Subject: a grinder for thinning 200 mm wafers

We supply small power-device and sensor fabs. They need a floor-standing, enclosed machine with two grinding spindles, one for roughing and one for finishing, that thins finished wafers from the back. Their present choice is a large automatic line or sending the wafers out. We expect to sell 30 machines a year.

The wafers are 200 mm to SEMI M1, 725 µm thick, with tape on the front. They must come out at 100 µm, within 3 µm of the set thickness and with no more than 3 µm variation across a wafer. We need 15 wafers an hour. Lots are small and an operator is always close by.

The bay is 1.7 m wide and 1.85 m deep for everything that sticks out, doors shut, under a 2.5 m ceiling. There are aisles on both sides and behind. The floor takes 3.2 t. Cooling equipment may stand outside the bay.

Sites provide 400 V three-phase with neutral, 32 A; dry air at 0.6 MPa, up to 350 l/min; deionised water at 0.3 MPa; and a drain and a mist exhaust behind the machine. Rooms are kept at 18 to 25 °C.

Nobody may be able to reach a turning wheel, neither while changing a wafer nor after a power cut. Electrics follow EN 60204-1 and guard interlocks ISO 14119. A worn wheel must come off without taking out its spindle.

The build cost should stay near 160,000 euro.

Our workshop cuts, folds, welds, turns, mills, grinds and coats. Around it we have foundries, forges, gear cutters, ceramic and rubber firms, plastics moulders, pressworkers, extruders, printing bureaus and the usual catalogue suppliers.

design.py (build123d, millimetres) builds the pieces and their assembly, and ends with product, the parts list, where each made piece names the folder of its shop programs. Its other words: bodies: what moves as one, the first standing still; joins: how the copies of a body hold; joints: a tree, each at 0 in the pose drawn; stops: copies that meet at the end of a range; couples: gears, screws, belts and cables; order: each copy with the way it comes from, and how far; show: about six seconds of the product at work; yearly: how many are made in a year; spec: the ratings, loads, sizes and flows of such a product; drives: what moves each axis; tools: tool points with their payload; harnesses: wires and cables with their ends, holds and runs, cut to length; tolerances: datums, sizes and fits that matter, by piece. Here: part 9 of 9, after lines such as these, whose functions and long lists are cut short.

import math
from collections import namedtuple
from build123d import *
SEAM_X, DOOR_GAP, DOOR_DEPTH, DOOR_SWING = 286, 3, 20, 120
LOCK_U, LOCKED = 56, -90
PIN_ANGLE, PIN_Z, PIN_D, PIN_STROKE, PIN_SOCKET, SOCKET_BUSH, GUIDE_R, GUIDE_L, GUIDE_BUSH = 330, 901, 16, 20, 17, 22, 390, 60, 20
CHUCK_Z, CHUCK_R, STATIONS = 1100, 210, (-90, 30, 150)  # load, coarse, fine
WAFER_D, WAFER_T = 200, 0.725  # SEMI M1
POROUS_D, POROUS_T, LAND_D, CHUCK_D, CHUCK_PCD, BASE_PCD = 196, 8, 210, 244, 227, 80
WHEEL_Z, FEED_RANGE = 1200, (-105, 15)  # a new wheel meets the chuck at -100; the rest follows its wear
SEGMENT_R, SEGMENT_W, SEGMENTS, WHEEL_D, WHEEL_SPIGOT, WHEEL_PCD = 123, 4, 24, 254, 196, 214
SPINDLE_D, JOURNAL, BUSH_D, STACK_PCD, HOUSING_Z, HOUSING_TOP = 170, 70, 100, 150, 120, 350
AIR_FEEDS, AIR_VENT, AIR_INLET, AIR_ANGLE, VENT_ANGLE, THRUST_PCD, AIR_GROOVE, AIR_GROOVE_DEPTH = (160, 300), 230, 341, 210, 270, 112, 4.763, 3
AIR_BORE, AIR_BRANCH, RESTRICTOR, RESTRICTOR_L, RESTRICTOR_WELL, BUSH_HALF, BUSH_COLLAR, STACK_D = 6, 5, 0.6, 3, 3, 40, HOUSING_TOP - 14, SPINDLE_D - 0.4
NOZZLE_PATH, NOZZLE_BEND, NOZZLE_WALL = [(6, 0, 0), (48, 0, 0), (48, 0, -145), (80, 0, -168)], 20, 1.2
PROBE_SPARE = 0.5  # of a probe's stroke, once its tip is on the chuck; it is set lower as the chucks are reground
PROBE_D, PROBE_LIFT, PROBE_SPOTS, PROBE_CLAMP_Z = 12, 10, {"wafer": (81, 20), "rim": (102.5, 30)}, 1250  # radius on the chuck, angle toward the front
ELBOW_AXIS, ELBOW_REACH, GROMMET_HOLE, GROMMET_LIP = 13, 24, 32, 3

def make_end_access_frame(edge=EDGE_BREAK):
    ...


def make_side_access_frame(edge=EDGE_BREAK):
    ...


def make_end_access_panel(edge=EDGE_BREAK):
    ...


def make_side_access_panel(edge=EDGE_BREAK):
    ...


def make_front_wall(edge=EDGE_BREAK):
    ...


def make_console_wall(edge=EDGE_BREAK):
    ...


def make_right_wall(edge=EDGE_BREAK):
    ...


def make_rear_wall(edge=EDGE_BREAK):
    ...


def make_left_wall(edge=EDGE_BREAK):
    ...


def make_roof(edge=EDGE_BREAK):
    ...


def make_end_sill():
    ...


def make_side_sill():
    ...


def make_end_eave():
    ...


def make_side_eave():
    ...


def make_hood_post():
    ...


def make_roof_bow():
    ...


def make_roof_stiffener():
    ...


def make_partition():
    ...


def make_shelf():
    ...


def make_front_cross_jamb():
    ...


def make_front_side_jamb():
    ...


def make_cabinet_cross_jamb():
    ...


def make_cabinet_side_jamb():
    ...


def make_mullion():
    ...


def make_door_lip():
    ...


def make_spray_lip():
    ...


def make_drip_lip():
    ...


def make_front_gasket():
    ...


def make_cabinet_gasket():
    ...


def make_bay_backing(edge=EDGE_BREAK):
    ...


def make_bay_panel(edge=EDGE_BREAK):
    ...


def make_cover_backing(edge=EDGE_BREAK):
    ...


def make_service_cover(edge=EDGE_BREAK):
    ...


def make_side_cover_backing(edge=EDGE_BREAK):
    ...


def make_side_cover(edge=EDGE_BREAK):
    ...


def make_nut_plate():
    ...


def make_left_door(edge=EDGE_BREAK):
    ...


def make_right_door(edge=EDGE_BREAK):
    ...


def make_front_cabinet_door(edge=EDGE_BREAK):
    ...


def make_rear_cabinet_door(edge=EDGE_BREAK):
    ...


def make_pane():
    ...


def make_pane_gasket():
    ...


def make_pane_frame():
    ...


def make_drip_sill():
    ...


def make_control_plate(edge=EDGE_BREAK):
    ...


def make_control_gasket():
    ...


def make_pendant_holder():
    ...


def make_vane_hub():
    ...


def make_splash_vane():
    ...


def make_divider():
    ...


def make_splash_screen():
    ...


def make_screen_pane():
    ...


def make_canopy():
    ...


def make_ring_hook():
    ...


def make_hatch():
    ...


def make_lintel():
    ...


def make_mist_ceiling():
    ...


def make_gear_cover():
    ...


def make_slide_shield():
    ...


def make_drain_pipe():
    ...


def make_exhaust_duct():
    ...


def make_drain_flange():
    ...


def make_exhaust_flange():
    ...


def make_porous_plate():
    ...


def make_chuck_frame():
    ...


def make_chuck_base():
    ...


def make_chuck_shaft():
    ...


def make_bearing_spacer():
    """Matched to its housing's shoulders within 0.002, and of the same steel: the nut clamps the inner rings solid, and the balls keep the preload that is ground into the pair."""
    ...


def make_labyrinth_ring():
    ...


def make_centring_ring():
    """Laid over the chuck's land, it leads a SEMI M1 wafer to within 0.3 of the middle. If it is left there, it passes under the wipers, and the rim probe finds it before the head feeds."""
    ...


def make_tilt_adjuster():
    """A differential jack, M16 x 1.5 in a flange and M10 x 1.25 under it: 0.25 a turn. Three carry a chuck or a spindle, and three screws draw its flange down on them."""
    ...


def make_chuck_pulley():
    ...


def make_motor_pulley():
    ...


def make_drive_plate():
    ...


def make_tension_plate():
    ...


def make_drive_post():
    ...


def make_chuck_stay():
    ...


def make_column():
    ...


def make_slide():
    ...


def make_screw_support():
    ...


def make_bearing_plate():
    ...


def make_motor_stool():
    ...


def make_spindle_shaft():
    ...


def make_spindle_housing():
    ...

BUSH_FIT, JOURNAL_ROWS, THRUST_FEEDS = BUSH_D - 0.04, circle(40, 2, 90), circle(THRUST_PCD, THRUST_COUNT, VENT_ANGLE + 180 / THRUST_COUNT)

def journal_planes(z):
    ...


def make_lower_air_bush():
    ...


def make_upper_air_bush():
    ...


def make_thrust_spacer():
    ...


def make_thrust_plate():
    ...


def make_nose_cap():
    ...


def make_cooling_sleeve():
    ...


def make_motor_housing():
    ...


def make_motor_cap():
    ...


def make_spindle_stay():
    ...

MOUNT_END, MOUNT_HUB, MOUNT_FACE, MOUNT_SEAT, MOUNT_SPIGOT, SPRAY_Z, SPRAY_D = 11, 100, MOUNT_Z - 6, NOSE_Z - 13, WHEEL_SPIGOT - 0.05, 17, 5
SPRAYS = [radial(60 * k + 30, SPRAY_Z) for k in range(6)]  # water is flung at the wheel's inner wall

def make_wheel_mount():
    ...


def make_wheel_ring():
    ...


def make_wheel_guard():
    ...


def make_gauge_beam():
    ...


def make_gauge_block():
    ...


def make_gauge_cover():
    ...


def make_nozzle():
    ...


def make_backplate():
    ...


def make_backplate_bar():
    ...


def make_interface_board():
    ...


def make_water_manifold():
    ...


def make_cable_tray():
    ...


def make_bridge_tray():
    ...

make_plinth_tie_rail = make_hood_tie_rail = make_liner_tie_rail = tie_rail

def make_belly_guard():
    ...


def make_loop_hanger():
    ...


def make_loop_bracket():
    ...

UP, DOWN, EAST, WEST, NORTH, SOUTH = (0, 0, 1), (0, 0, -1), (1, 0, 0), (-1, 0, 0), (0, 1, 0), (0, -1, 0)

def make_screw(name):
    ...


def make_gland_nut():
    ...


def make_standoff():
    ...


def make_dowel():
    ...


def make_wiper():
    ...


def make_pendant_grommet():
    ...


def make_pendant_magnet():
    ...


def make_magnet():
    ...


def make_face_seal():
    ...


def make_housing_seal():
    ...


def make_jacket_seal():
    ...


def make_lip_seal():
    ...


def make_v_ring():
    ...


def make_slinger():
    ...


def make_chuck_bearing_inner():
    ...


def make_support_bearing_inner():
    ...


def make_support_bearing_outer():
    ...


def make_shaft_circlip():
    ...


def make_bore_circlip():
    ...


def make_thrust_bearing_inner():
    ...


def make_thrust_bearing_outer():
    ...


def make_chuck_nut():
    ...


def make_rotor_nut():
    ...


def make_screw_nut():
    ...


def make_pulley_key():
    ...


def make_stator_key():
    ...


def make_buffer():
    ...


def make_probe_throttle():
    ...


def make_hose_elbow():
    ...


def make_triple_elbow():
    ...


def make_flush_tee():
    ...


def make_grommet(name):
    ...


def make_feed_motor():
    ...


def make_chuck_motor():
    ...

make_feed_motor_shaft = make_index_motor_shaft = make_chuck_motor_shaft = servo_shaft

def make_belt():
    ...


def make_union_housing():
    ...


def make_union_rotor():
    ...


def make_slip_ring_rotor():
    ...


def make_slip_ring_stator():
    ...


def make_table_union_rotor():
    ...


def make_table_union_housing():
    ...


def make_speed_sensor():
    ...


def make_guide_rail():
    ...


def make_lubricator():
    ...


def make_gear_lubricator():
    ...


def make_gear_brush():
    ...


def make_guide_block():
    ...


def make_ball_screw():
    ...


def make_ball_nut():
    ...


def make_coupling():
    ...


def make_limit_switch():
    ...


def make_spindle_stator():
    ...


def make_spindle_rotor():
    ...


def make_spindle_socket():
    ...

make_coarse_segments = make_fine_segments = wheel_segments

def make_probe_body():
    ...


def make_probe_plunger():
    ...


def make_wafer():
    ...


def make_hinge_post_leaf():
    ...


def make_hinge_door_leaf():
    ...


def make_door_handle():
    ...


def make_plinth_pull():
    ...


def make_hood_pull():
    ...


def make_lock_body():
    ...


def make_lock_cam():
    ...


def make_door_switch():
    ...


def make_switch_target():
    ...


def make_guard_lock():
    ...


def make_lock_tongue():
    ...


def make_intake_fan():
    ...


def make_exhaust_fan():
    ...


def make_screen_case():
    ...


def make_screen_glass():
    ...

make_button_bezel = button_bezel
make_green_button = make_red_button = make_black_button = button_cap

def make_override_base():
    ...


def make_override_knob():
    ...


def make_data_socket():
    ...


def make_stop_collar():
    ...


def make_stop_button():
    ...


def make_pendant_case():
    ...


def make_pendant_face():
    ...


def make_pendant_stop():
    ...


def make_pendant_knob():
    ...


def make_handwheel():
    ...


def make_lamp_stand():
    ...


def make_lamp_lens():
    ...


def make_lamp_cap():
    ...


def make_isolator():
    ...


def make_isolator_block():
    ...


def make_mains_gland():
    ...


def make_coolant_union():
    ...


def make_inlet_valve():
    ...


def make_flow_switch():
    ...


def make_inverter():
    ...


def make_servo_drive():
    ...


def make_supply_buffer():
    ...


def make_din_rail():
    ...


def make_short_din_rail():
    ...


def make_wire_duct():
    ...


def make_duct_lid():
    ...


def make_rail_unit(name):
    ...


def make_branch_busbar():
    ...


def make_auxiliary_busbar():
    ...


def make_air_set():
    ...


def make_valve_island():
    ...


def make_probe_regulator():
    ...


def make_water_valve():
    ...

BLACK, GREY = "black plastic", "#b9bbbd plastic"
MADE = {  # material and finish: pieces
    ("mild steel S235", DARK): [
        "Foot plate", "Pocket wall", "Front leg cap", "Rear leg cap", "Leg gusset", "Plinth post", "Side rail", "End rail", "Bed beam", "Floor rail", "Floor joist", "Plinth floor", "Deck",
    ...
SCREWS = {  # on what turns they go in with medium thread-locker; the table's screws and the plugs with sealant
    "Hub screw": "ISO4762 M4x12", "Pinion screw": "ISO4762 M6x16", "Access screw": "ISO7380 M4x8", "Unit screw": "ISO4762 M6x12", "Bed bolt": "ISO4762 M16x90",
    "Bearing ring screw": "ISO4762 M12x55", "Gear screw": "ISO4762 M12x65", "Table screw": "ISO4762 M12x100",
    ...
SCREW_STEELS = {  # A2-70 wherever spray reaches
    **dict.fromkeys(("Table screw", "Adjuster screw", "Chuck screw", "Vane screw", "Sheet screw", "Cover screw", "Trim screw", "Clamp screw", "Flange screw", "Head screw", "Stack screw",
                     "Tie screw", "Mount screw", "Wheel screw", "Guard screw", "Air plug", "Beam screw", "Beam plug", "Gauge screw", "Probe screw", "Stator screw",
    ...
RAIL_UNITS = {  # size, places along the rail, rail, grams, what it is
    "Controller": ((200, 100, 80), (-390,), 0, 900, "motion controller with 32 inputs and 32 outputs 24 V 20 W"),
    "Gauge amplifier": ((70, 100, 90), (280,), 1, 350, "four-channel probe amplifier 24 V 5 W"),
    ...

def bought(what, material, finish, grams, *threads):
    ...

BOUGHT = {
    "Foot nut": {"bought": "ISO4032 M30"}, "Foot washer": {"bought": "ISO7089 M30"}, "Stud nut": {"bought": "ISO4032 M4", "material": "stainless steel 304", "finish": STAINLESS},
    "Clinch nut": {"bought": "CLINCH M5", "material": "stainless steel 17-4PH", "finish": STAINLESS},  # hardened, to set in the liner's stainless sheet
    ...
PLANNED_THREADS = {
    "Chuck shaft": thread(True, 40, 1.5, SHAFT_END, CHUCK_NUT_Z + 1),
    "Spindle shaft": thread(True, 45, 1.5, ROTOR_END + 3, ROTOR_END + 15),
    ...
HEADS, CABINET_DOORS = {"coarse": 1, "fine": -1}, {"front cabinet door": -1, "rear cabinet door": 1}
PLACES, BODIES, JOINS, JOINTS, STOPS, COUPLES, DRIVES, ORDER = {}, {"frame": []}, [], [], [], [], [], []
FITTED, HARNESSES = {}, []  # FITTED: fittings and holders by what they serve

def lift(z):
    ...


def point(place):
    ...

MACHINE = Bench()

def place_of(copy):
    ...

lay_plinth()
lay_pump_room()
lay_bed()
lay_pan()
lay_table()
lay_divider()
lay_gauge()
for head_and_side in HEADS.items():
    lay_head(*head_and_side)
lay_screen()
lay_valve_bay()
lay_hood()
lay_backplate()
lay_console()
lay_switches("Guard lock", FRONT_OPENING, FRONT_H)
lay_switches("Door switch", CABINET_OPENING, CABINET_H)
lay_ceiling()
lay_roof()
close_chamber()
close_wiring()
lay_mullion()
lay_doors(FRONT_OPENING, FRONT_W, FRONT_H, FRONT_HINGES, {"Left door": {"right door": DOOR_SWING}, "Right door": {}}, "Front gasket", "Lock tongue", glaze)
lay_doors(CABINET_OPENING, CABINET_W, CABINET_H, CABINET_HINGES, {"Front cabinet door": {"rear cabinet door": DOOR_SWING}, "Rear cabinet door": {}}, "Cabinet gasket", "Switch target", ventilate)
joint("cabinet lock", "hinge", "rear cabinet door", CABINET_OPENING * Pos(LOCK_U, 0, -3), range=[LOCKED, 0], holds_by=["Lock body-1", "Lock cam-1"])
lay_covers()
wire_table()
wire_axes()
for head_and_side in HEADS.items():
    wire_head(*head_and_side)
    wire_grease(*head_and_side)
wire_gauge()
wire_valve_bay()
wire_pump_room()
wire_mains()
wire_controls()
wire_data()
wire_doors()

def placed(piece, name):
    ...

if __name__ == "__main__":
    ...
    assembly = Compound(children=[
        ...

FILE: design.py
        *placed(make_chuck_bearing_inner(), "Chuck bearing inner"),  # Chuck bearing inner
        *placed(make_lip_seal(), "Lip seal"),  # Lip seal
        *placed(make_chuck_shaft(), "Chuck shaft"),  # Chuck shaft
        *placed(make_v_ring(), "V ring"),  # V ring
        *placed(make_labyrinth_ring(), "Labyrinth ring"),  # Labyrinth ring
        *placed(make_bearing_spacer(), "Bearing spacer"),  # Bearing spacer
        *placed(make_pulley_key(), "Pulley key"),  # Pulley key
        *placed(make_chuck_pulley(), "Chuck pulley"),  # Chuck pulley
        *placed(make_chuck_nut(), "Chuck nut"),  # Chuck nut
        *placed(make_housing_seal(), "Housing seal"),  # Housing seal
        *placed(make_tilt_adjuster(), "Tilt adjuster"),  # Tilt adjuster
        *placed(make_screw("Adjuster screw"), "Adjuster screw"),  # Adjuster screw
        *placed(make_belt(), "Belt"),  # Belt
        *placed(make_union_housing(), "Union housing"),  # Union housing
        *placed(make_union_rotor(), "Union rotor"),  # Union rotor
        *placed(make_hose_elbow(), "Hose elbow"),  # Hose elbow
        *placed(make_drive_post(), "Drive post"),  # Drive post
        PLACES["Drive plate"][0] * make_drive_plate(),  # Drive plate-1
        *placed(make_screw("Drive plate screw"), "Drive plate screw"),  # Drive plate screw
        *placed(make_chuck_motor(), "Chuck motor"),  # Chuck motor
        *placed(make_chuck_motor_shaft(), "Chuck motor shaft"),  # Chuck motor shaft
        *placed(make_motor_pulley(), "Motor pulley"),  # Motor pulley
        *placed(make_screw("Pulley set screw"), "Pulley set screw"),  # Pulley set screw
        *placed(make_tension_plate(), "Tension plate"),  # Tension plate
        *placed(make_screw("Tension screw"), "Tension screw"),  # Tension screw
        *placed(make_chuck_stay(), "Chuck stay"),  # Chuck stay
        *placed(make_screw("Stay screw"), "Stay screw"),  # Stay screw
        PLACES["Table union rotor"][0] * make_table_union_rotor(),  # Table union rotor-1
        PLACES["Table union housing"][0] * make_table_union_housing(),  # Table union housing-1
        PLACES["Slip ring rotor"][0] * make_slip_ring_rotor(),  # Slip ring rotor-1
        PLACES["Slip ring stator"][0] * make_slip_ring_stator(),  # Slip ring stator-1
        PLACES["Loop hanger"][0] * make_loop_hanger(),  # Loop hanger-1
        *placed(make_screw("Table screw"), "Table screw"),  # Table screw
        PLACES["Vane hub"][0] * make_vane_hub(),  # Vane hub-1
        *placed(make_splash_vane(), "Splash vane"),  # Splash vane
        PLACES["Vane screw"][0] * make_screw("Vane screw"),  # Vane screw-1
        *placed(make_face_seal(), "Face seal"),  # Face seal
        *placed(make_chuck_base(), "Chuck base"),  # Chuck base
        *placed(make_screw("Chuck screw"), "Chuck screw"),  # Chuck screw
        *placed(make_chuck_frame(), "Chuck frame"),  # Chuck frame
        *placed(make_porous_plate(), "Porous plate"),  # Porous plate
        *placed(make_wafer(), "Wafer"),  # Wafer
        PLACES["Divider"][0] * make_divider(),  # Divider-1
        *placed(make_wiper(), "Wiper"),  # Wiper
        *placed(make_screw("Cover screw"), "Cover screw"),  # Cover screw
        PLACES["Gauge beam"][0] * make_gauge_beam(),  # Gauge beam-1
        *placed(make_screw("Beam screw"), "Beam screw"),  # Beam screw
        PLACES["Beam plug"][0] * make_screw("Beam plug"),  # Beam plug-1
        *placed(make_nozzle(), "Nozzle"),  # Nozzle
        PLACES["Gauge block"][0] * make_gauge_block(),  # Gauge block-1
        *placed(make_probe_body(), "Probe body"),  # Probe body
        *placed(make_probe_plunger(), "Probe plunger"),  # Probe plunger
        *placed(make_screw("Probe screw"), "Probe screw"),  # Probe screw
        *placed(make_screw("Gauge screw"), "Gauge screw"),  # Gauge screw
        PLACES["Gauge cover"][0] * make_gauge_cover(),  # Gauge cover-1
        *placed(make_screw("Trim screw"), "Trim screw"),  # Trim screw
        *placed(make_column(), "Column"),  # Column
        *placed(make_guide_rail(), "Guide rail"),  # Guide rail
        *placed(make_guide_block(), "Guide block"),  # Guide block
        *placed(make_screw_support(), "Screw support"),  # Screw support
        *placed(make_screw("Support screw"), "Support screw"),  # Support screw
        *placed(make_support_bearing_outer(), "Support bearing outer"),  # Support bearing outer
        *placed(make_support_bearing_inner(), "Support bearing inner"),  # Support bearing inner
        *placed(make_bore_circlip(), "Bore circlip"),  # Bore circlip
        *placed(make_buffer(), "Buffer"),  # Buffer
        *placed(make_limit_switch(), "Limit switch"),  # Limit switch
        *placed(make_screw("Limit switch screw"), "Limit switch screw"),  # Limit switch screw
        *placed(make_slide(), "Slide"),  # Slide
        *placed(make_lubricator(), "Lubricator"),  # Lubricator
        *placed(make_screw("Lubricator screw"), "Lubricator screw"),  # Lubricator screw
        *placed(make_ball_screw(), "Ball screw"),  # Ball screw
        *placed(make_ball_nut(), "Ball nut"),  # Ball nut
        *placed(make_shaft_circlip(), "Shaft circlip"),  # Shaft circlip
        *placed(make_screw("Ball nut screw"), "Ball nut screw"),  # Ball nut screw
        *placed(make_bearing_plate(), "Bearing plate"),  # Bearing plate
        *placed(make_screw("Head screw"), "Head screw"),  # Head screw
        *placed(make_thrust_bearing_outer(), "Thrust bearing outer"),  # Thrust bearing outer
        *placed(make_thrust_bearing_inner(), "Thrust bearing inner"),  # Thrust bearing inner
        *placed(make_screw_nut(), "Screw nut"),  # Screw nut
        *placed(make_coupling(), "Coupling"),  # Coupling
        *placed(make_motor_stool(), "Motor stool"),  # Motor stool
        *placed(make_screw("Stool screw"), "Stool screw"),  # Stool screw
        *placed(make_feed_motor(), "Feed motor"),  # Feed motor
        *placed(make_feed_motor_shaft(), "Feed motor shaft"),  # Feed motor shaft
        *placed(make_slide_shield(), "Slide shield"),  # Slide shield
        *placed(make_spindle_housing(), "Spindle housing"),  # Spindle housing
        *placed(make_screw("Air plug"), "Air plug"),  # Air plug
        *placed(make_upper_air_bush(), "Upper air bush"),  # Upper air bush
        *placed(make_lower_air_bush(), "Lower air bush"),  # Lower air bush
        *placed(make_spindle_shaft(), "Spindle shaft"),  # Spindle shaft
        *placed(make_thrust_spacer(), "Thrust spacer"),  # Thrust spacer
        *placed(make_thrust_plate(), "Thrust plate"),  # Thrust plate
        *placed(make_nose_cap(), "Nose cap"),  # Nose cap
        *placed(make_screw("Stack screw"), "Stack screw"),  # Stack screw
        *placed(make_spindle_rotor(), "Spindle rotor"),  # Spindle rotor
        *placed(make_rotor_nut(), "Rotor nut"),  # Rotor nut
        *placed(make_cooling_sleeve(), "Cooling sleeve"),  # Cooling sleeve
        *placed(make_spindle_stator(), "Spindle stator"),  # Spindle stator
        *placed(make_stator_key(), "Stator key"),  # Stator key
        *placed(make_jacket_seal(), "Jacket seal"),  # Jacket seal
        *placed(make_motor_housing(), "Motor housing"),  # Motor housing
        *placed(make_screw("Stator screw"), "Stator screw"),  # Stator screw
        *placed(make_motor_cap(), "Motor cap"),  # Motor cap
        *placed(make_slinger(), "Slinger"),  # Slinger
        *placed(make_spindle_stay(), "Spindle stay"),  # Spindle stay
        *placed(make_speed_sensor(), "Speed sensor"),  # Speed sensor
        *placed(make_loop_bracket(), "Loop bracket"),  # Loop bracket
        *placed(make_screw("Tie screw"), "Tie screw"),  # Tie screw
        *placed(make_spindle_socket(), "Spindle socket"),  # Spindle socket
        *placed(make_screw("Socket screw"), "Socket screw"),  # Socket screw
        *placed(make_wheel_guard(), "Wheel guard"),  # Wheel guard
        *placed(make_screw("Guard screw"), "Guard screw"),  # Guard screw
        *placed(make_wheel_mount(), "Wheel mount"),  # Wheel mount
        *placed(make_screw("Mount screw"), "Mount screw"),  # Mount screw
        *placed(make_screw("Balance screw"), "Balance screw"),  # Balance screw
        *placed(make_wheel_ring(), "Wheel ring"),  # Wheel ring
        PLACES["Coarse segments"][0] * make_coarse_segments(),  # Coarse segments-1
        *placed(make_screw("Wheel screw"), "Wheel screw"),  # Wheel screw
        *placed(make_dowel(), "Dowel"),  # Dowel
        *placed(make_screw("Column bolt"), "Column bolt"),  # Column bolt
        PLACES["Fine segments"][0] * make_fine_segments(),  # Fine segments-1
        PLACES["Splash screen"][0] * make_splash_screen(),  # Splash screen-1
        PLACES["Canopy"][0] * make_canopy(),  # Canopy-1
        PLACES["Ring hook"][0] * make_ring_hook(),  # Ring hook-1
        PLACES["Valve island"][0] * make_valve_island(),  # Valve island-1
        PLACES["Flush tee"][0] * make_flush_tee(),  # Flush tee-1
        PLACES["Triple elbow"][0] * make_triple_elbow(),  # Triple elbow-1
        *placed(make_probe_throttle(), "Probe throttle"),  # Probe throttle
        PLACES["Air set"][0] * make_air_set(),  # Air set-1
        PLACES["Probe regulator"][0] * make_probe_regulator(),  # Probe regulator-1
        PLACES["Water manifold"][0] * make_water_manifold(),  # Water manifold-1
        *placed(make_water_valve(), "Water valve"),  # Water valve
        *placed(make_end_sill(), "End sill"),  # End sill
        *placed(make_side_sill(), "Side sill"),  # Side sill
        *placed(make_hood_post(), "Hood post"),  # Hood post
        PLACES["Partition"][0] * make_partition(),  # Partition-1
        PLACES["Shelf"][0] * make_shelf(),  # Shelf-1
        *placed(make_backplate_bar(), "Backplate bar"),  # Backplate bar
        *placed(make_cable_tray(), "Cable tray"),  # Cable tray
        PLACES["Bridge tray"][0] * make_bridge_tray(),  # Bridge tray-1
        *placed(make_hood_tie_rail(), "Hood tie rail"),  # Hood tie rail
        *placed(make_end_eave(), "End eave"),  # End eave
        *placed(make_side_eave(), "Side eave"),  # Side eave
        PLACES["Roof bow"][0] * make_roof_bow(),  # Roof bow-1
        PLACES["Front wall"][0] * make_front_wall(),  # Front wall-1
        *placed(make_front_cross_jamb(), "Front cross jamb"),  # Front cross jamb
        *placed(make_front_side_jamb(), "Front side jamb"),  # Front side jamb
        *placed(make_nut_plate(), "Nut plate"),  # Nut plate
        PLACES["Right wall"][0] * make_right_wall(),  # Right wall-1
        *placed(make_cabinet_cross_jamb(), "Cabinet cross jamb"),  # Cabinet cross jamb
        *placed(make_cabinet_side_jamb(), "Cabinet side jamb"),  # Cabinet side jamb
        PLACES["Bay backing"][0] * make_bay_backing(),  # Bay backing-1
        PLACES["Console wall"][0] * make_console_wall(),  # Console wall-1
        PLACES["Rear wall"][0] * make_rear_wall(),  # Rear wall-1
        PLACES["Cover backing"][0] * make_cover_backing(),  # Cover backing-1
        PLACES["Left wall"][0] * make_left_wall(),  # Left wall-1
        *placed(make_side_cover_backing(), "Side cover backing"),  # Side cover backing
        PLACES["Isolator"][0] * make_isolator(),  # Isolator-1
        PLACES["Isolator block"][0] * make_isolator_block(),  # Isolator block-1
        PLACES["Mains gland"][0] * make_mains_gland(),  # Mains gland-1
        PLACES["Gland nut"][0] * make_gland_nut(),  # Gland nut-1
        *placed(make_grommet("Sheet grommet 12"), "Sheet grommet 12"),  # Sheet grommet 12
        *placed(make_grommet("Sheet grommet 10"), "Sheet grommet 10"),  # Sheet grommet 10
        *placed(make_grommet("Sheet grommet 17"), "Sheet grommet 17"),  # Sheet grommet 17
        *placed(make_grommet("Sheet grommet 19"), "Sheet grommet 19"),  # Sheet grommet 19
        *placed(make_grommet("Sheet grommet 18"), "Sheet grommet 18"),  # Sheet grommet 18
        PLACES["Inlet valve"][0] * make_inlet_valve(),  # Inlet valve-1
        *placed(make_coolant_union(), "Coolant union"),  # Coolant union
        *placed(make_flow_switch(), "Flow switch"),  # Flow switch
        PLACES["Drain pipe"][0] * make_drain_pipe(),  # Drain pipe-1
        PLACES["Drain flange"][0] * make_drain_flange(),  # Drain flange-1
        PLACES["Exhaust duct"][0] * make_exhaust_duct(),  # Exhaust duct-1
        PLACES["Exhaust flange"][0] * make_exhaust_flange(),  # Exhaust flange-1
        PLACES["Drip sill"][0] * make_drip_sill(),  # Drip sill-1
        PLACES["Backplate"][0] * make_backplate(),  # Backplate-1
        *placed(make_standoff(), "Standoff"),  # Standoff
        PLACES["Din rail"][0] * make_din_rail(),  # Din rail-1
        PLACES["Short din rail"][0] * make_short_din_rail(),  # Short din rail-1
        *placed(make_wire_duct(), "Wire duct"),  # Wire duct
        *placed(make_inverter(), "Inverter"),  # Inverter
        *placed(make_servo_drive(), "Servo drive"),  # Servo drive
        PLACES["Supply buffer"][0] * make_supply_buffer(),  # Supply buffer-1
        PLACES["Controller"][0] * make_rail_unit("Controller"),  # Controller-1
        PLACES["Gauge amplifier"][0] * make_rail_unit("Gauge amplifier"),  # Gauge amplifier-1
        PLACES["Safety relay"][0] * make_rail_unit("Safety relay"),  # Safety relay-1
        *placed(make_rail_unit("Standstill monitor"), "Standstill monitor"),  # Standstill monitor
        PLACES["Circuit protector"][0] * make_rail_unit("Circuit protector"),  # Circuit protector-1
        PLACES["Power supply"][0] * make_rail_unit("Power supply"),  # Power supply-1
        *placed(make_rail_unit("Contactor"), "Contactor"),  # Contactor
        PLACES["Pump contactor"][0] * make_rail_unit("Pump contactor"),  # Pump contactor-1
        *placed(make_rail_unit("Branch breaker"), "Branch breaker"),  # Branch breaker
        PLACES["Pump breaker"][0] * make_rail_unit("Pump breaker"),  # Pump breaker-1
        PLACES["Auxiliary breaker"][0] * make_rail_unit("Auxiliary breaker"),  # Auxiliary breaker-1
        PLACES["Earth terminal"][0] * make_rail_unit("Earth terminal"),  # Earth terminal-1
        PLACES["Main breaker"][0] * make_rail_unit("Main breaker"),  # Main breaker-1
        *placed(make_rail_unit("Terminal strip"), "Terminal strip"),  # Terminal strip
        PLACES["Branch busbar"][0] * make_branch_busbar(),  # Branch busbar-1
        PLACES["Auxiliary busbar"][0] * make_auxiliary_busbar(),  # Auxiliary busbar-1
        PLACES["Interface board"][0] * make_interface_board(),  # Interface board-1
        *placed(make_screw("Small screw"), "Small screw"),  # Small screw
        PLACES["Control plate"][0] * make_control_plate(),  # Control plate-1
        PLACES["Control gasket"][0] * make_control_gasket(),  # Control gasket-1
        PLACES["Screen case"][0] * make_screen_case(),  # Screen case-1
        PLACES["Screen glass"][0] * make_screen_glass(),  # Screen glass-1
        *placed(make_button_bezel(), "Button bezel"),  # Button bezel
        PLACES["Green button"][0] * make_green_button(),  # Green button-1
        *placed(make_red_button(), "Red button"),  # Red button
        *placed(make_black_button(), "Black button"),  # Black button
        *placed(make_override_base(), "Override base"),  # Override base
        *placed(make_override_knob(), "Override knob"),  # Override knob
        *placed(make_data_socket(), "Data socket"),  # Data socket
        PLACES["Stop collar"][0] * make_stop_collar(),  # Stop collar-1
        PLACES["Stop button"][0] * make_stop_button(),  # Stop button-1
        PLACES["Pendant holder"][0] * make_pendant_holder(),  # Pendant holder-1
        *placed(make_screw("Hinge screw"), "Hinge screw"),  # Hinge screw
        PLACES["Pendant grommet"][0] * make_pendant_grommet(),  # Pendant grommet-1
        PLACES["Pendant case"][0] * make_pendant_case(),  # Pendant case-1
        PLACES["Pendant face"][0] * make_pendant_face(),  # Pendant face-1
        PLACES["Pendant stop"][0] * make_pendant_stop(),  # Pendant stop-1
        *placed(make_pendant_knob(), "Pendant knob"),  # Pendant knob
        PLACES["Handwheel"][0] * make_handwheel(),  # Handwheel-1
        PLACES["Pendant magnet"][0] * make_pendant_magnet(),  # Pendant magnet-1
        *placed(make_guard_lock(), "Guard lock"),  # Guard lock
        *placed(make_screw("Switch screw"), "Switch screw"),  # Switch screw
        *placed(make_door_switch(), "Door switch"),  # Door switch
        PLACES["Mist ceiling"][0] * make_mist_ceiling(),  # Mist ceiling-1
        PLACES["Lintel"][0] * make_lintel(),  # Lintel-1
        PLACES["Roof"][0] * make_roof(),  # Roof-1
        PLACES["Roof stiffener"][0] * make_roof_stiffener(),  # Roof stiffener-1
        PLACES["Lamp stand"][0] * make_lamp_stand(),  # Lamp stand-1
        PLACES["Lamp lens"][0] * make_lamp_lens(),  # Lamp lens-1
        PLACES["Lamp cap"][0] * make_lamp_cap(),  # Lamp cap-1
        *placed(make_screen_pane(), "Screen pane"),  # Screen pane
        PLACES["Centring ring"][0] * make_centring_ring(),  # Centring ring-1
        PLACES["Hatch"][0] * make_hatch(),  # Hatch-1
        PLACES["Gear cover"][0] * make_gear_cover(),  # Gear cover-1
        PLACES["Gear lubricator"][0] * make_gear_lubricator(),  # Gear lubricator-1
        PLACES["Gear brush"][0] * make_gear_brush(),  # Gear brush-1
        *placed(make_duct_lid(), "Duct lid"),  # Duct lid
        PLACES["Mullion"][0] * make_mullion(),  # Mullion-1
        PLACES["Front gasket"][0] * make_front_gasket(),  # Front gasket-1
        PLACES["Left door"][0] * make_left_door(),  # Left door-1
        *placed(make_drip_lip(), "Drip lip"),  # Drip lip
        PLACES["Spray lip"][0] * make_spray_lip(),  # Spray lip-1
        *placed(make_pane_gasket(), "Pane gasket"),  # Pane gasket
        *placed(make_pane(), "Pane"),  # Pane
        *placed(make_pane_frame(), "Pane frame"),  # Pane frame
        *placed(make_door_handle(), "Door handle"),  # Door handle
        *placed(make_lock_tongue(), "Lock tongue"),  # Lock tongue
        *placed(make_hinge_post_leaf(), "Hinge post leaf"),  # Hinge post leaf
        *placed(make_hinge_door_leaf(), "Hinge door leaf"),  # Hinge door leaf
        PLACES["Right door"][0] * make_right_door(),  # Right door-1
        PLACES["Cabinet gasket"][0] * make_cabinet_gasket(),  # Cabinet gasket-1
        PLACES["Front cabinet door"][0] * make_front_cabinet_door(),  # Front cabinet door-1
        PLACES["Door lip"][0] * make_door_lip(),  # Door lip-1
        *placed(make_intake_fan(), "Intake fan"),  # Intake fan
        *placed(make_switch_target(), "Switch target"),  # Switch target
        PLACES["Rear cabinet door"][0] * make_rear_cabinet_door(),  # Rear cabinet door-1
        *placed(make_exhaust_fan(), "Exhaust fan"),  # Exhaust fan
        PLACES["Lock body"][0] * make_lock_body(),  # Lock body-1
        PLACES["Lock cam"][0] * make_lock_cam(),  # Lock cam-1
        *placed(make_belly_guard(), "Belly guard"),  # Belly guard
        PLACES["Service cover"][0] * make_service_cover(),  # Service cover-1
        *placed(make_hood_pull(), "Hood pull"),  # Hood pull
        *placed(make_side_cover(), "Side cover"),  # Side cover
        *placed(make_magnet(), "Magnet"),  # Magnet
        PLACES["Bay panel"][0] * make_bay_panel(),  # Bay panel-1
        *placed(make_end_access_frame(), "End access frame"),  # End access frame
        *placed(make_screw("Access screw"), "Access screw"),  # Access screw
        *placed(make_end_access_panel(), "End access panel"),  # End access panel
        *placed(make_plinth_pull(), "Plinth pull"),  # Plinth pull
        *placed(make_side_access_frame(), "Side access frame"),  # Side access frame
        *placed(make_side_access_panel(), "Side access panel"),  # Side access panel
    ])

PROBES_DOWN = {f"{head} {kind} probe": WAFER_T * (kind == "wafer") + PROBE_SPARE - PROBE_LIFT for head in HEADS for kind in PROBE_SPOTS}
CUT_AT, GRINDING_FORCE = CHUCK_Z + WAFER_T - WHEEL_Z, 300


def grinding(cycle):
    """The table indexes; both heads feed, spark out and rise, while the two chucks under them turn."""
    steps = [{"move": {"index": 120 * cycle}, "seconds": 1}, {"move": {"index pin": 0, **PROBES_DOWN}, "seconds": 0.3}]
    for share, feed, seconds in ((0.4, CUT_AT, 1), (0.6, CUT_AT, 0.5), (1, 0, 1)):
        wheels = {f"{head} {axis}": to for head in HEADS for axis, to in (("wheel", 2880 * (cycle - 1 + share)), ("feed", feed))}
        steps.append({"move": {**wheels, "chuck 1": 720 * (cycle - 1 + share), f"chuck {cycle + 1}": 720 * share}, "seconds": seconds, "steady": True})
    steps[-1]["move"].update({**dict.fromkeys(PROBES_DOWN, 0), "index pin": PIN_STROKE})
    return steps


def flow(medium, bar, bore, inlet, outlet):
    return {"of": medium, "bar": bar, "bore": bore, "in": point(place_of(inlet) * Pos(ELBOW_REACH - 4, 0, ELBOW_AXIS)), "out": point(outlet)}


def head_flows(head, at):
    return [flow("water", 3, 4, head + " wheel union", at * SPRAYS[0].location * lift(MOUNT_HUB / 2 - 4)),
            flow("water", 2, 4, head + " flow", place_of(head + " return") * Pos(ELBOW_REACH - 4, 0, ELBOW_AXIS)),
            flow("air", 6, 2, head + " air", at * journal_planes(AIR_FEEDS[0])[0].location * Pos(*JOURNAL_ROWS[0], JOURNAL / 2 + RESTRICTOR_L + 4))]


product = {
    "name": "Dual-spindle wafer thinning grinder",
    "yearly": 30,
    "pieces": {
        **{name: {"folder": name.lower().replace(" ", "_"), "material": material, "finish": finish, **({"threads": PLANNED_THREADS[name]} if name in PLANNED_THREADS else {})}
           for (material, finish), names in MADE.items() for name in names},
        **{name: {"bought": size, **SCREW_STEELS.get(name, {})} for name, size in SCREWS.items()},
        **{name: bought(what, "PA6 V0", GREY, grams) for name, (*_, grams, what) in RAIL_UNITS.items()},
        **BOUGHT,
    },
    "bodies": BODIES,
    "joins": JOINS,
    "joints": JOINTS,
    "stops": STOPS,
    "couples": COUPLES,
    "drives": DRIVES,
    "tolerances": {"together": [["Column", "Bed"]]},  # each bare column is bolted on and squared, and its dowel holes are reamed with the bed's; it keeps that place
    # Supplies
    #   400 V 3N 32 A: mains gland, isolator and main breaker Q0 (10 mm2), a busbar to Q4 and Q5, then contactors K1 and K2 in series and a busbar to the branch breakers Q1 to Q3
    #   230 V 16 A: a phase of Q1 and neutral to each pair of servo drives, and an earth wire to each drive
    #   24 V 20 A, of which the loads take 12.1, its 0 V earthed: power supply (Q5, 0.8 A), buffer, and a channel of the protector each to controller, safety relay,
    #     standstill monitors, gauge amplifier, interface board and screen (4 A, 1 mm2), drives (6 A, 1 mm2) and fans (2 A, 0.5 mm2)
    #   earth: 10 mm2 from the isolator to the hood, and on to plinth, bed and wet chamber; 2.5 mm2 to each cabinet door
    #   air 6 bar: inlet, air set, receiver and both spindles' bearings; the valve island for the index pin, and at 0.5 bar to each vacuum valve to free the wafer;
    #     0.4 bar from the probes' regulator to their zone of the island, and through a throttle to each probe
    #   water 3 bar: inlet valve, manifold, a valve to each wheel, one to the gauge's nozzles, and one at 0.5 bar into the release line to back-flush the chuck at the load station
    #   coolant: from two unions in the rear face to the motor jackets, and back through two flow switches; the chiller stands apart
    #   grease: a lubricator on each slide, with a line to each of its four blocks and to its ball nut; one with a brush on the ring gear
    #   vacuum 200 mbar: each chuck by its union, a passage of the table's union and its valve down to manifold and separator, then demister, check valve and pump;
    #     the drain pump empties the separator
    # Loads
    #   2 spindle motors, 11 A: an inverter each (Q2, Q3), 6 x 2.5 screened in the head's loop to the socket on the motor cap: 1 to 3 phases, 4 earth, 5 and 6 thermistor
    #   2 speed sensors: 3 x 0.14 beside the motor's cable, to the inverter; 2 standstill monitors: 2.5 mm2 from each motor phase; 2 flow switches: 2 x 0.14 to the inverters' enable inputs
    #   2 feed, 1 index and 3 chuck motors, 4.4 A: a servo drive each, with a power and an encoder cable, the chucks' through the slip ring;
    #     the drives release the 3 brakes and read the 4 limit switches
    #   vacuum pump, 400 V 1.1 A: Q4 and the controller's contactor K3, 4 x 1.5; drain pump, 24 V 0.9 A, flush valve and inlet valve: controller outputs, cores of 0.5 and 0.25
    #   the separator's level switch, the pan's flood switch and the drip tray's leak sensor: controller inputs, 3 x 0.14 with the pumps' cables
    #   3 vacuum valves, 3 water valves, valve island and signal lamp: outputs of the interface board, cores of 0.25
    #   2 reed switches and the pressure, flow and vacuum switches: through the interface board to the controller; buttons, overrides and pendant: controller inputs
    #   4 probes: gauge amplifier, their own screened leads; 4 fans: terminal strip, 0.5 mm2 in a loop at each cabinet hinge, with the door's earth wire
    #   2 stop buttons and 2 cabinet door switches: two channels each on the safety relay, which has all drives brake, and 5 s later takes their torque off and drops K1 and K2
    #   2 guard locks: the relay frees the front doors once the station switch names the chuck in front, and that chuck and the index drive have no torque; the others grind on
    #   screen and hatch switches, 4 x 0.14: with either open no drive has torque, and the doors are freed only when both channels say that both wheels stand
    #   a power cut: the buffer's contact starts a stop; the heads rise 2 on their drives' capacitors, and each inverter brakes on the energy of its own rotor
    "harnesses": HARNESSES,
    "tools": [  # a chuck carries a wafer on its carrier, or a dressing board; a spindle its wheel
        *[{"on": f"Porous plate-{k}", "at": point(place), "payload_kg": 2} for k, place in enumerate(PLACES["Porous plate"], 1)],
        *[{"on": f"Wheel mount-{k}", "at": point(place), "payload_kg": 2} for k, place in enumerate(PLACES["Wheel mount"], 1)],
    ],
    "order": ORDER,
    "show": [
        {"move": {"cabinet lock": LOCKED, "right door": DOOR_SWING}, "seconds": 0.5},
        {"move": {"left door": DOOR_SWING, "index pin": PIN_STROKE}, "seconds": 0.5},
        *grinding(1),
        *grinding(2),
        {"move": {"index": 360, "left door": 0}, "seconds": 1},
        {"move": {"right door": 0, "index pin": 0}, "seconds": 1},
    ],
    # Ratings, by calculation
    #   air spindle at 6 bar, films of 0.02: thrust 110 N a micron, and at half the film 1400 N up and 790 N down; each journal 64 N a micron and 570 N; 135 l/min
    #   a cut of 300 N at the segments puts 265 N on each journal; the segments run at 77 m/s at 6000 rpm
    #   spent air leaves by the nose, the spacer, the lower bush's flange, the slide's silencer and the motor cap's silencer
    #   a head weighs 1570 N and turns its screw back with 1.1 N m, less 0.3 of preload, against a brake of 3.2 N m
    #   80 kPa hold a wafer with 2400 N, or 720 N and 47 N m sideways; the pendant's magnet holds 20 N sideways against a weight of 5.7 N
    #   coolant: 2 l/min a jacket carry off 550 W with 4 K of rise
    #   the buffer's 6 kJ, of which 4 can be drawn, carry 290 W for 14 s, against the 5 s of a stop
    #   a probe: 40 kPa on a piston of 9 give 2.5 N, less 1.5 of its spring, and 1.7 N net with the regulator at its end; its throttle lets it down at about 20 mm/s
    #   a chuck's nut at 40 N m clamps pulley, inner rings and spacer with 5 kN, which shorten the spacer by 3 microns; it is matched under that load
    #   a stator's key takes 26 N m with 10 MPa; a window's foam takes 1.7 kN at 50 kPa, or 120 N on each of 14 studs
    #   hold-down screws at 12 N m press each tilt adjuster with 6 kN: a chuck's flange lifts at 760 N m, against 54 from its belt; 10 degrees of an adjuster tilt it 11 microns in 200
    #   the choked strainer passes 12 l/min as a weir with 6 of head, 17 below the pan's rim; the vacuum pump's mounts ring at 15 Hz, and pass an eighth of its 47 Hz
    "spec": {
        "size": [1500, 1647, 2232],
        "grams": 2600000,
        "wafer": WAFER_D, "rpm": 6000, "volts": 400, "watts": 17000, "bar": 6, "mbar": 200, "range_c": [18, 25],
        "meets": ["water"],
        "flows": [*[flow("vacuum", 0.8, 4, f"chuck {k} union", place * lift(-POROUS_T - 5)) for k, place in enumerate(PLACES["Chuck frame"], 1)],
                  *[line for head, place in zip(HEADS, PLACES["Spindle housing"]) for line in head_flows(head, place)],
                  *[flow("water", 3, 4, "nozzles", place * Pos(NOZZLE_PATH[-1]) * Pos(-3, 0, 2)) for place in PLACES["Nozzle"]]],
        "loads": [{"on": f"Wheel ring-{k}", "newtons": GRINDING_FORCE, "way": UP, "at": point(place * Pos(0, -SEGMENT_R, 10))} for k, place in enumerate(PLACES["Wheel ring"], 1)],
        "work": [{"drive": head + " feed", "by": "motor", "out": head + " feed", "travel": FEED_RANGE[1] - FEED_RANGE[0], "newtons": GRINDING_FORCE, "rated": 2700} for head in HEADS],
        "wetted": ["Pan-1", "Liner-1", "Index table-1", *[f"{name}-{k}" for name in ("Porous plate", "Chuck frame", "Chuck base") for k in (1, 2, 3)]],
        "mates": [[f"Chuck frame-{k}", "wafer chuck 200", point(place), UP] for k, place in enumerate(PLACES["Chuck frame"], 1)],
    },
}
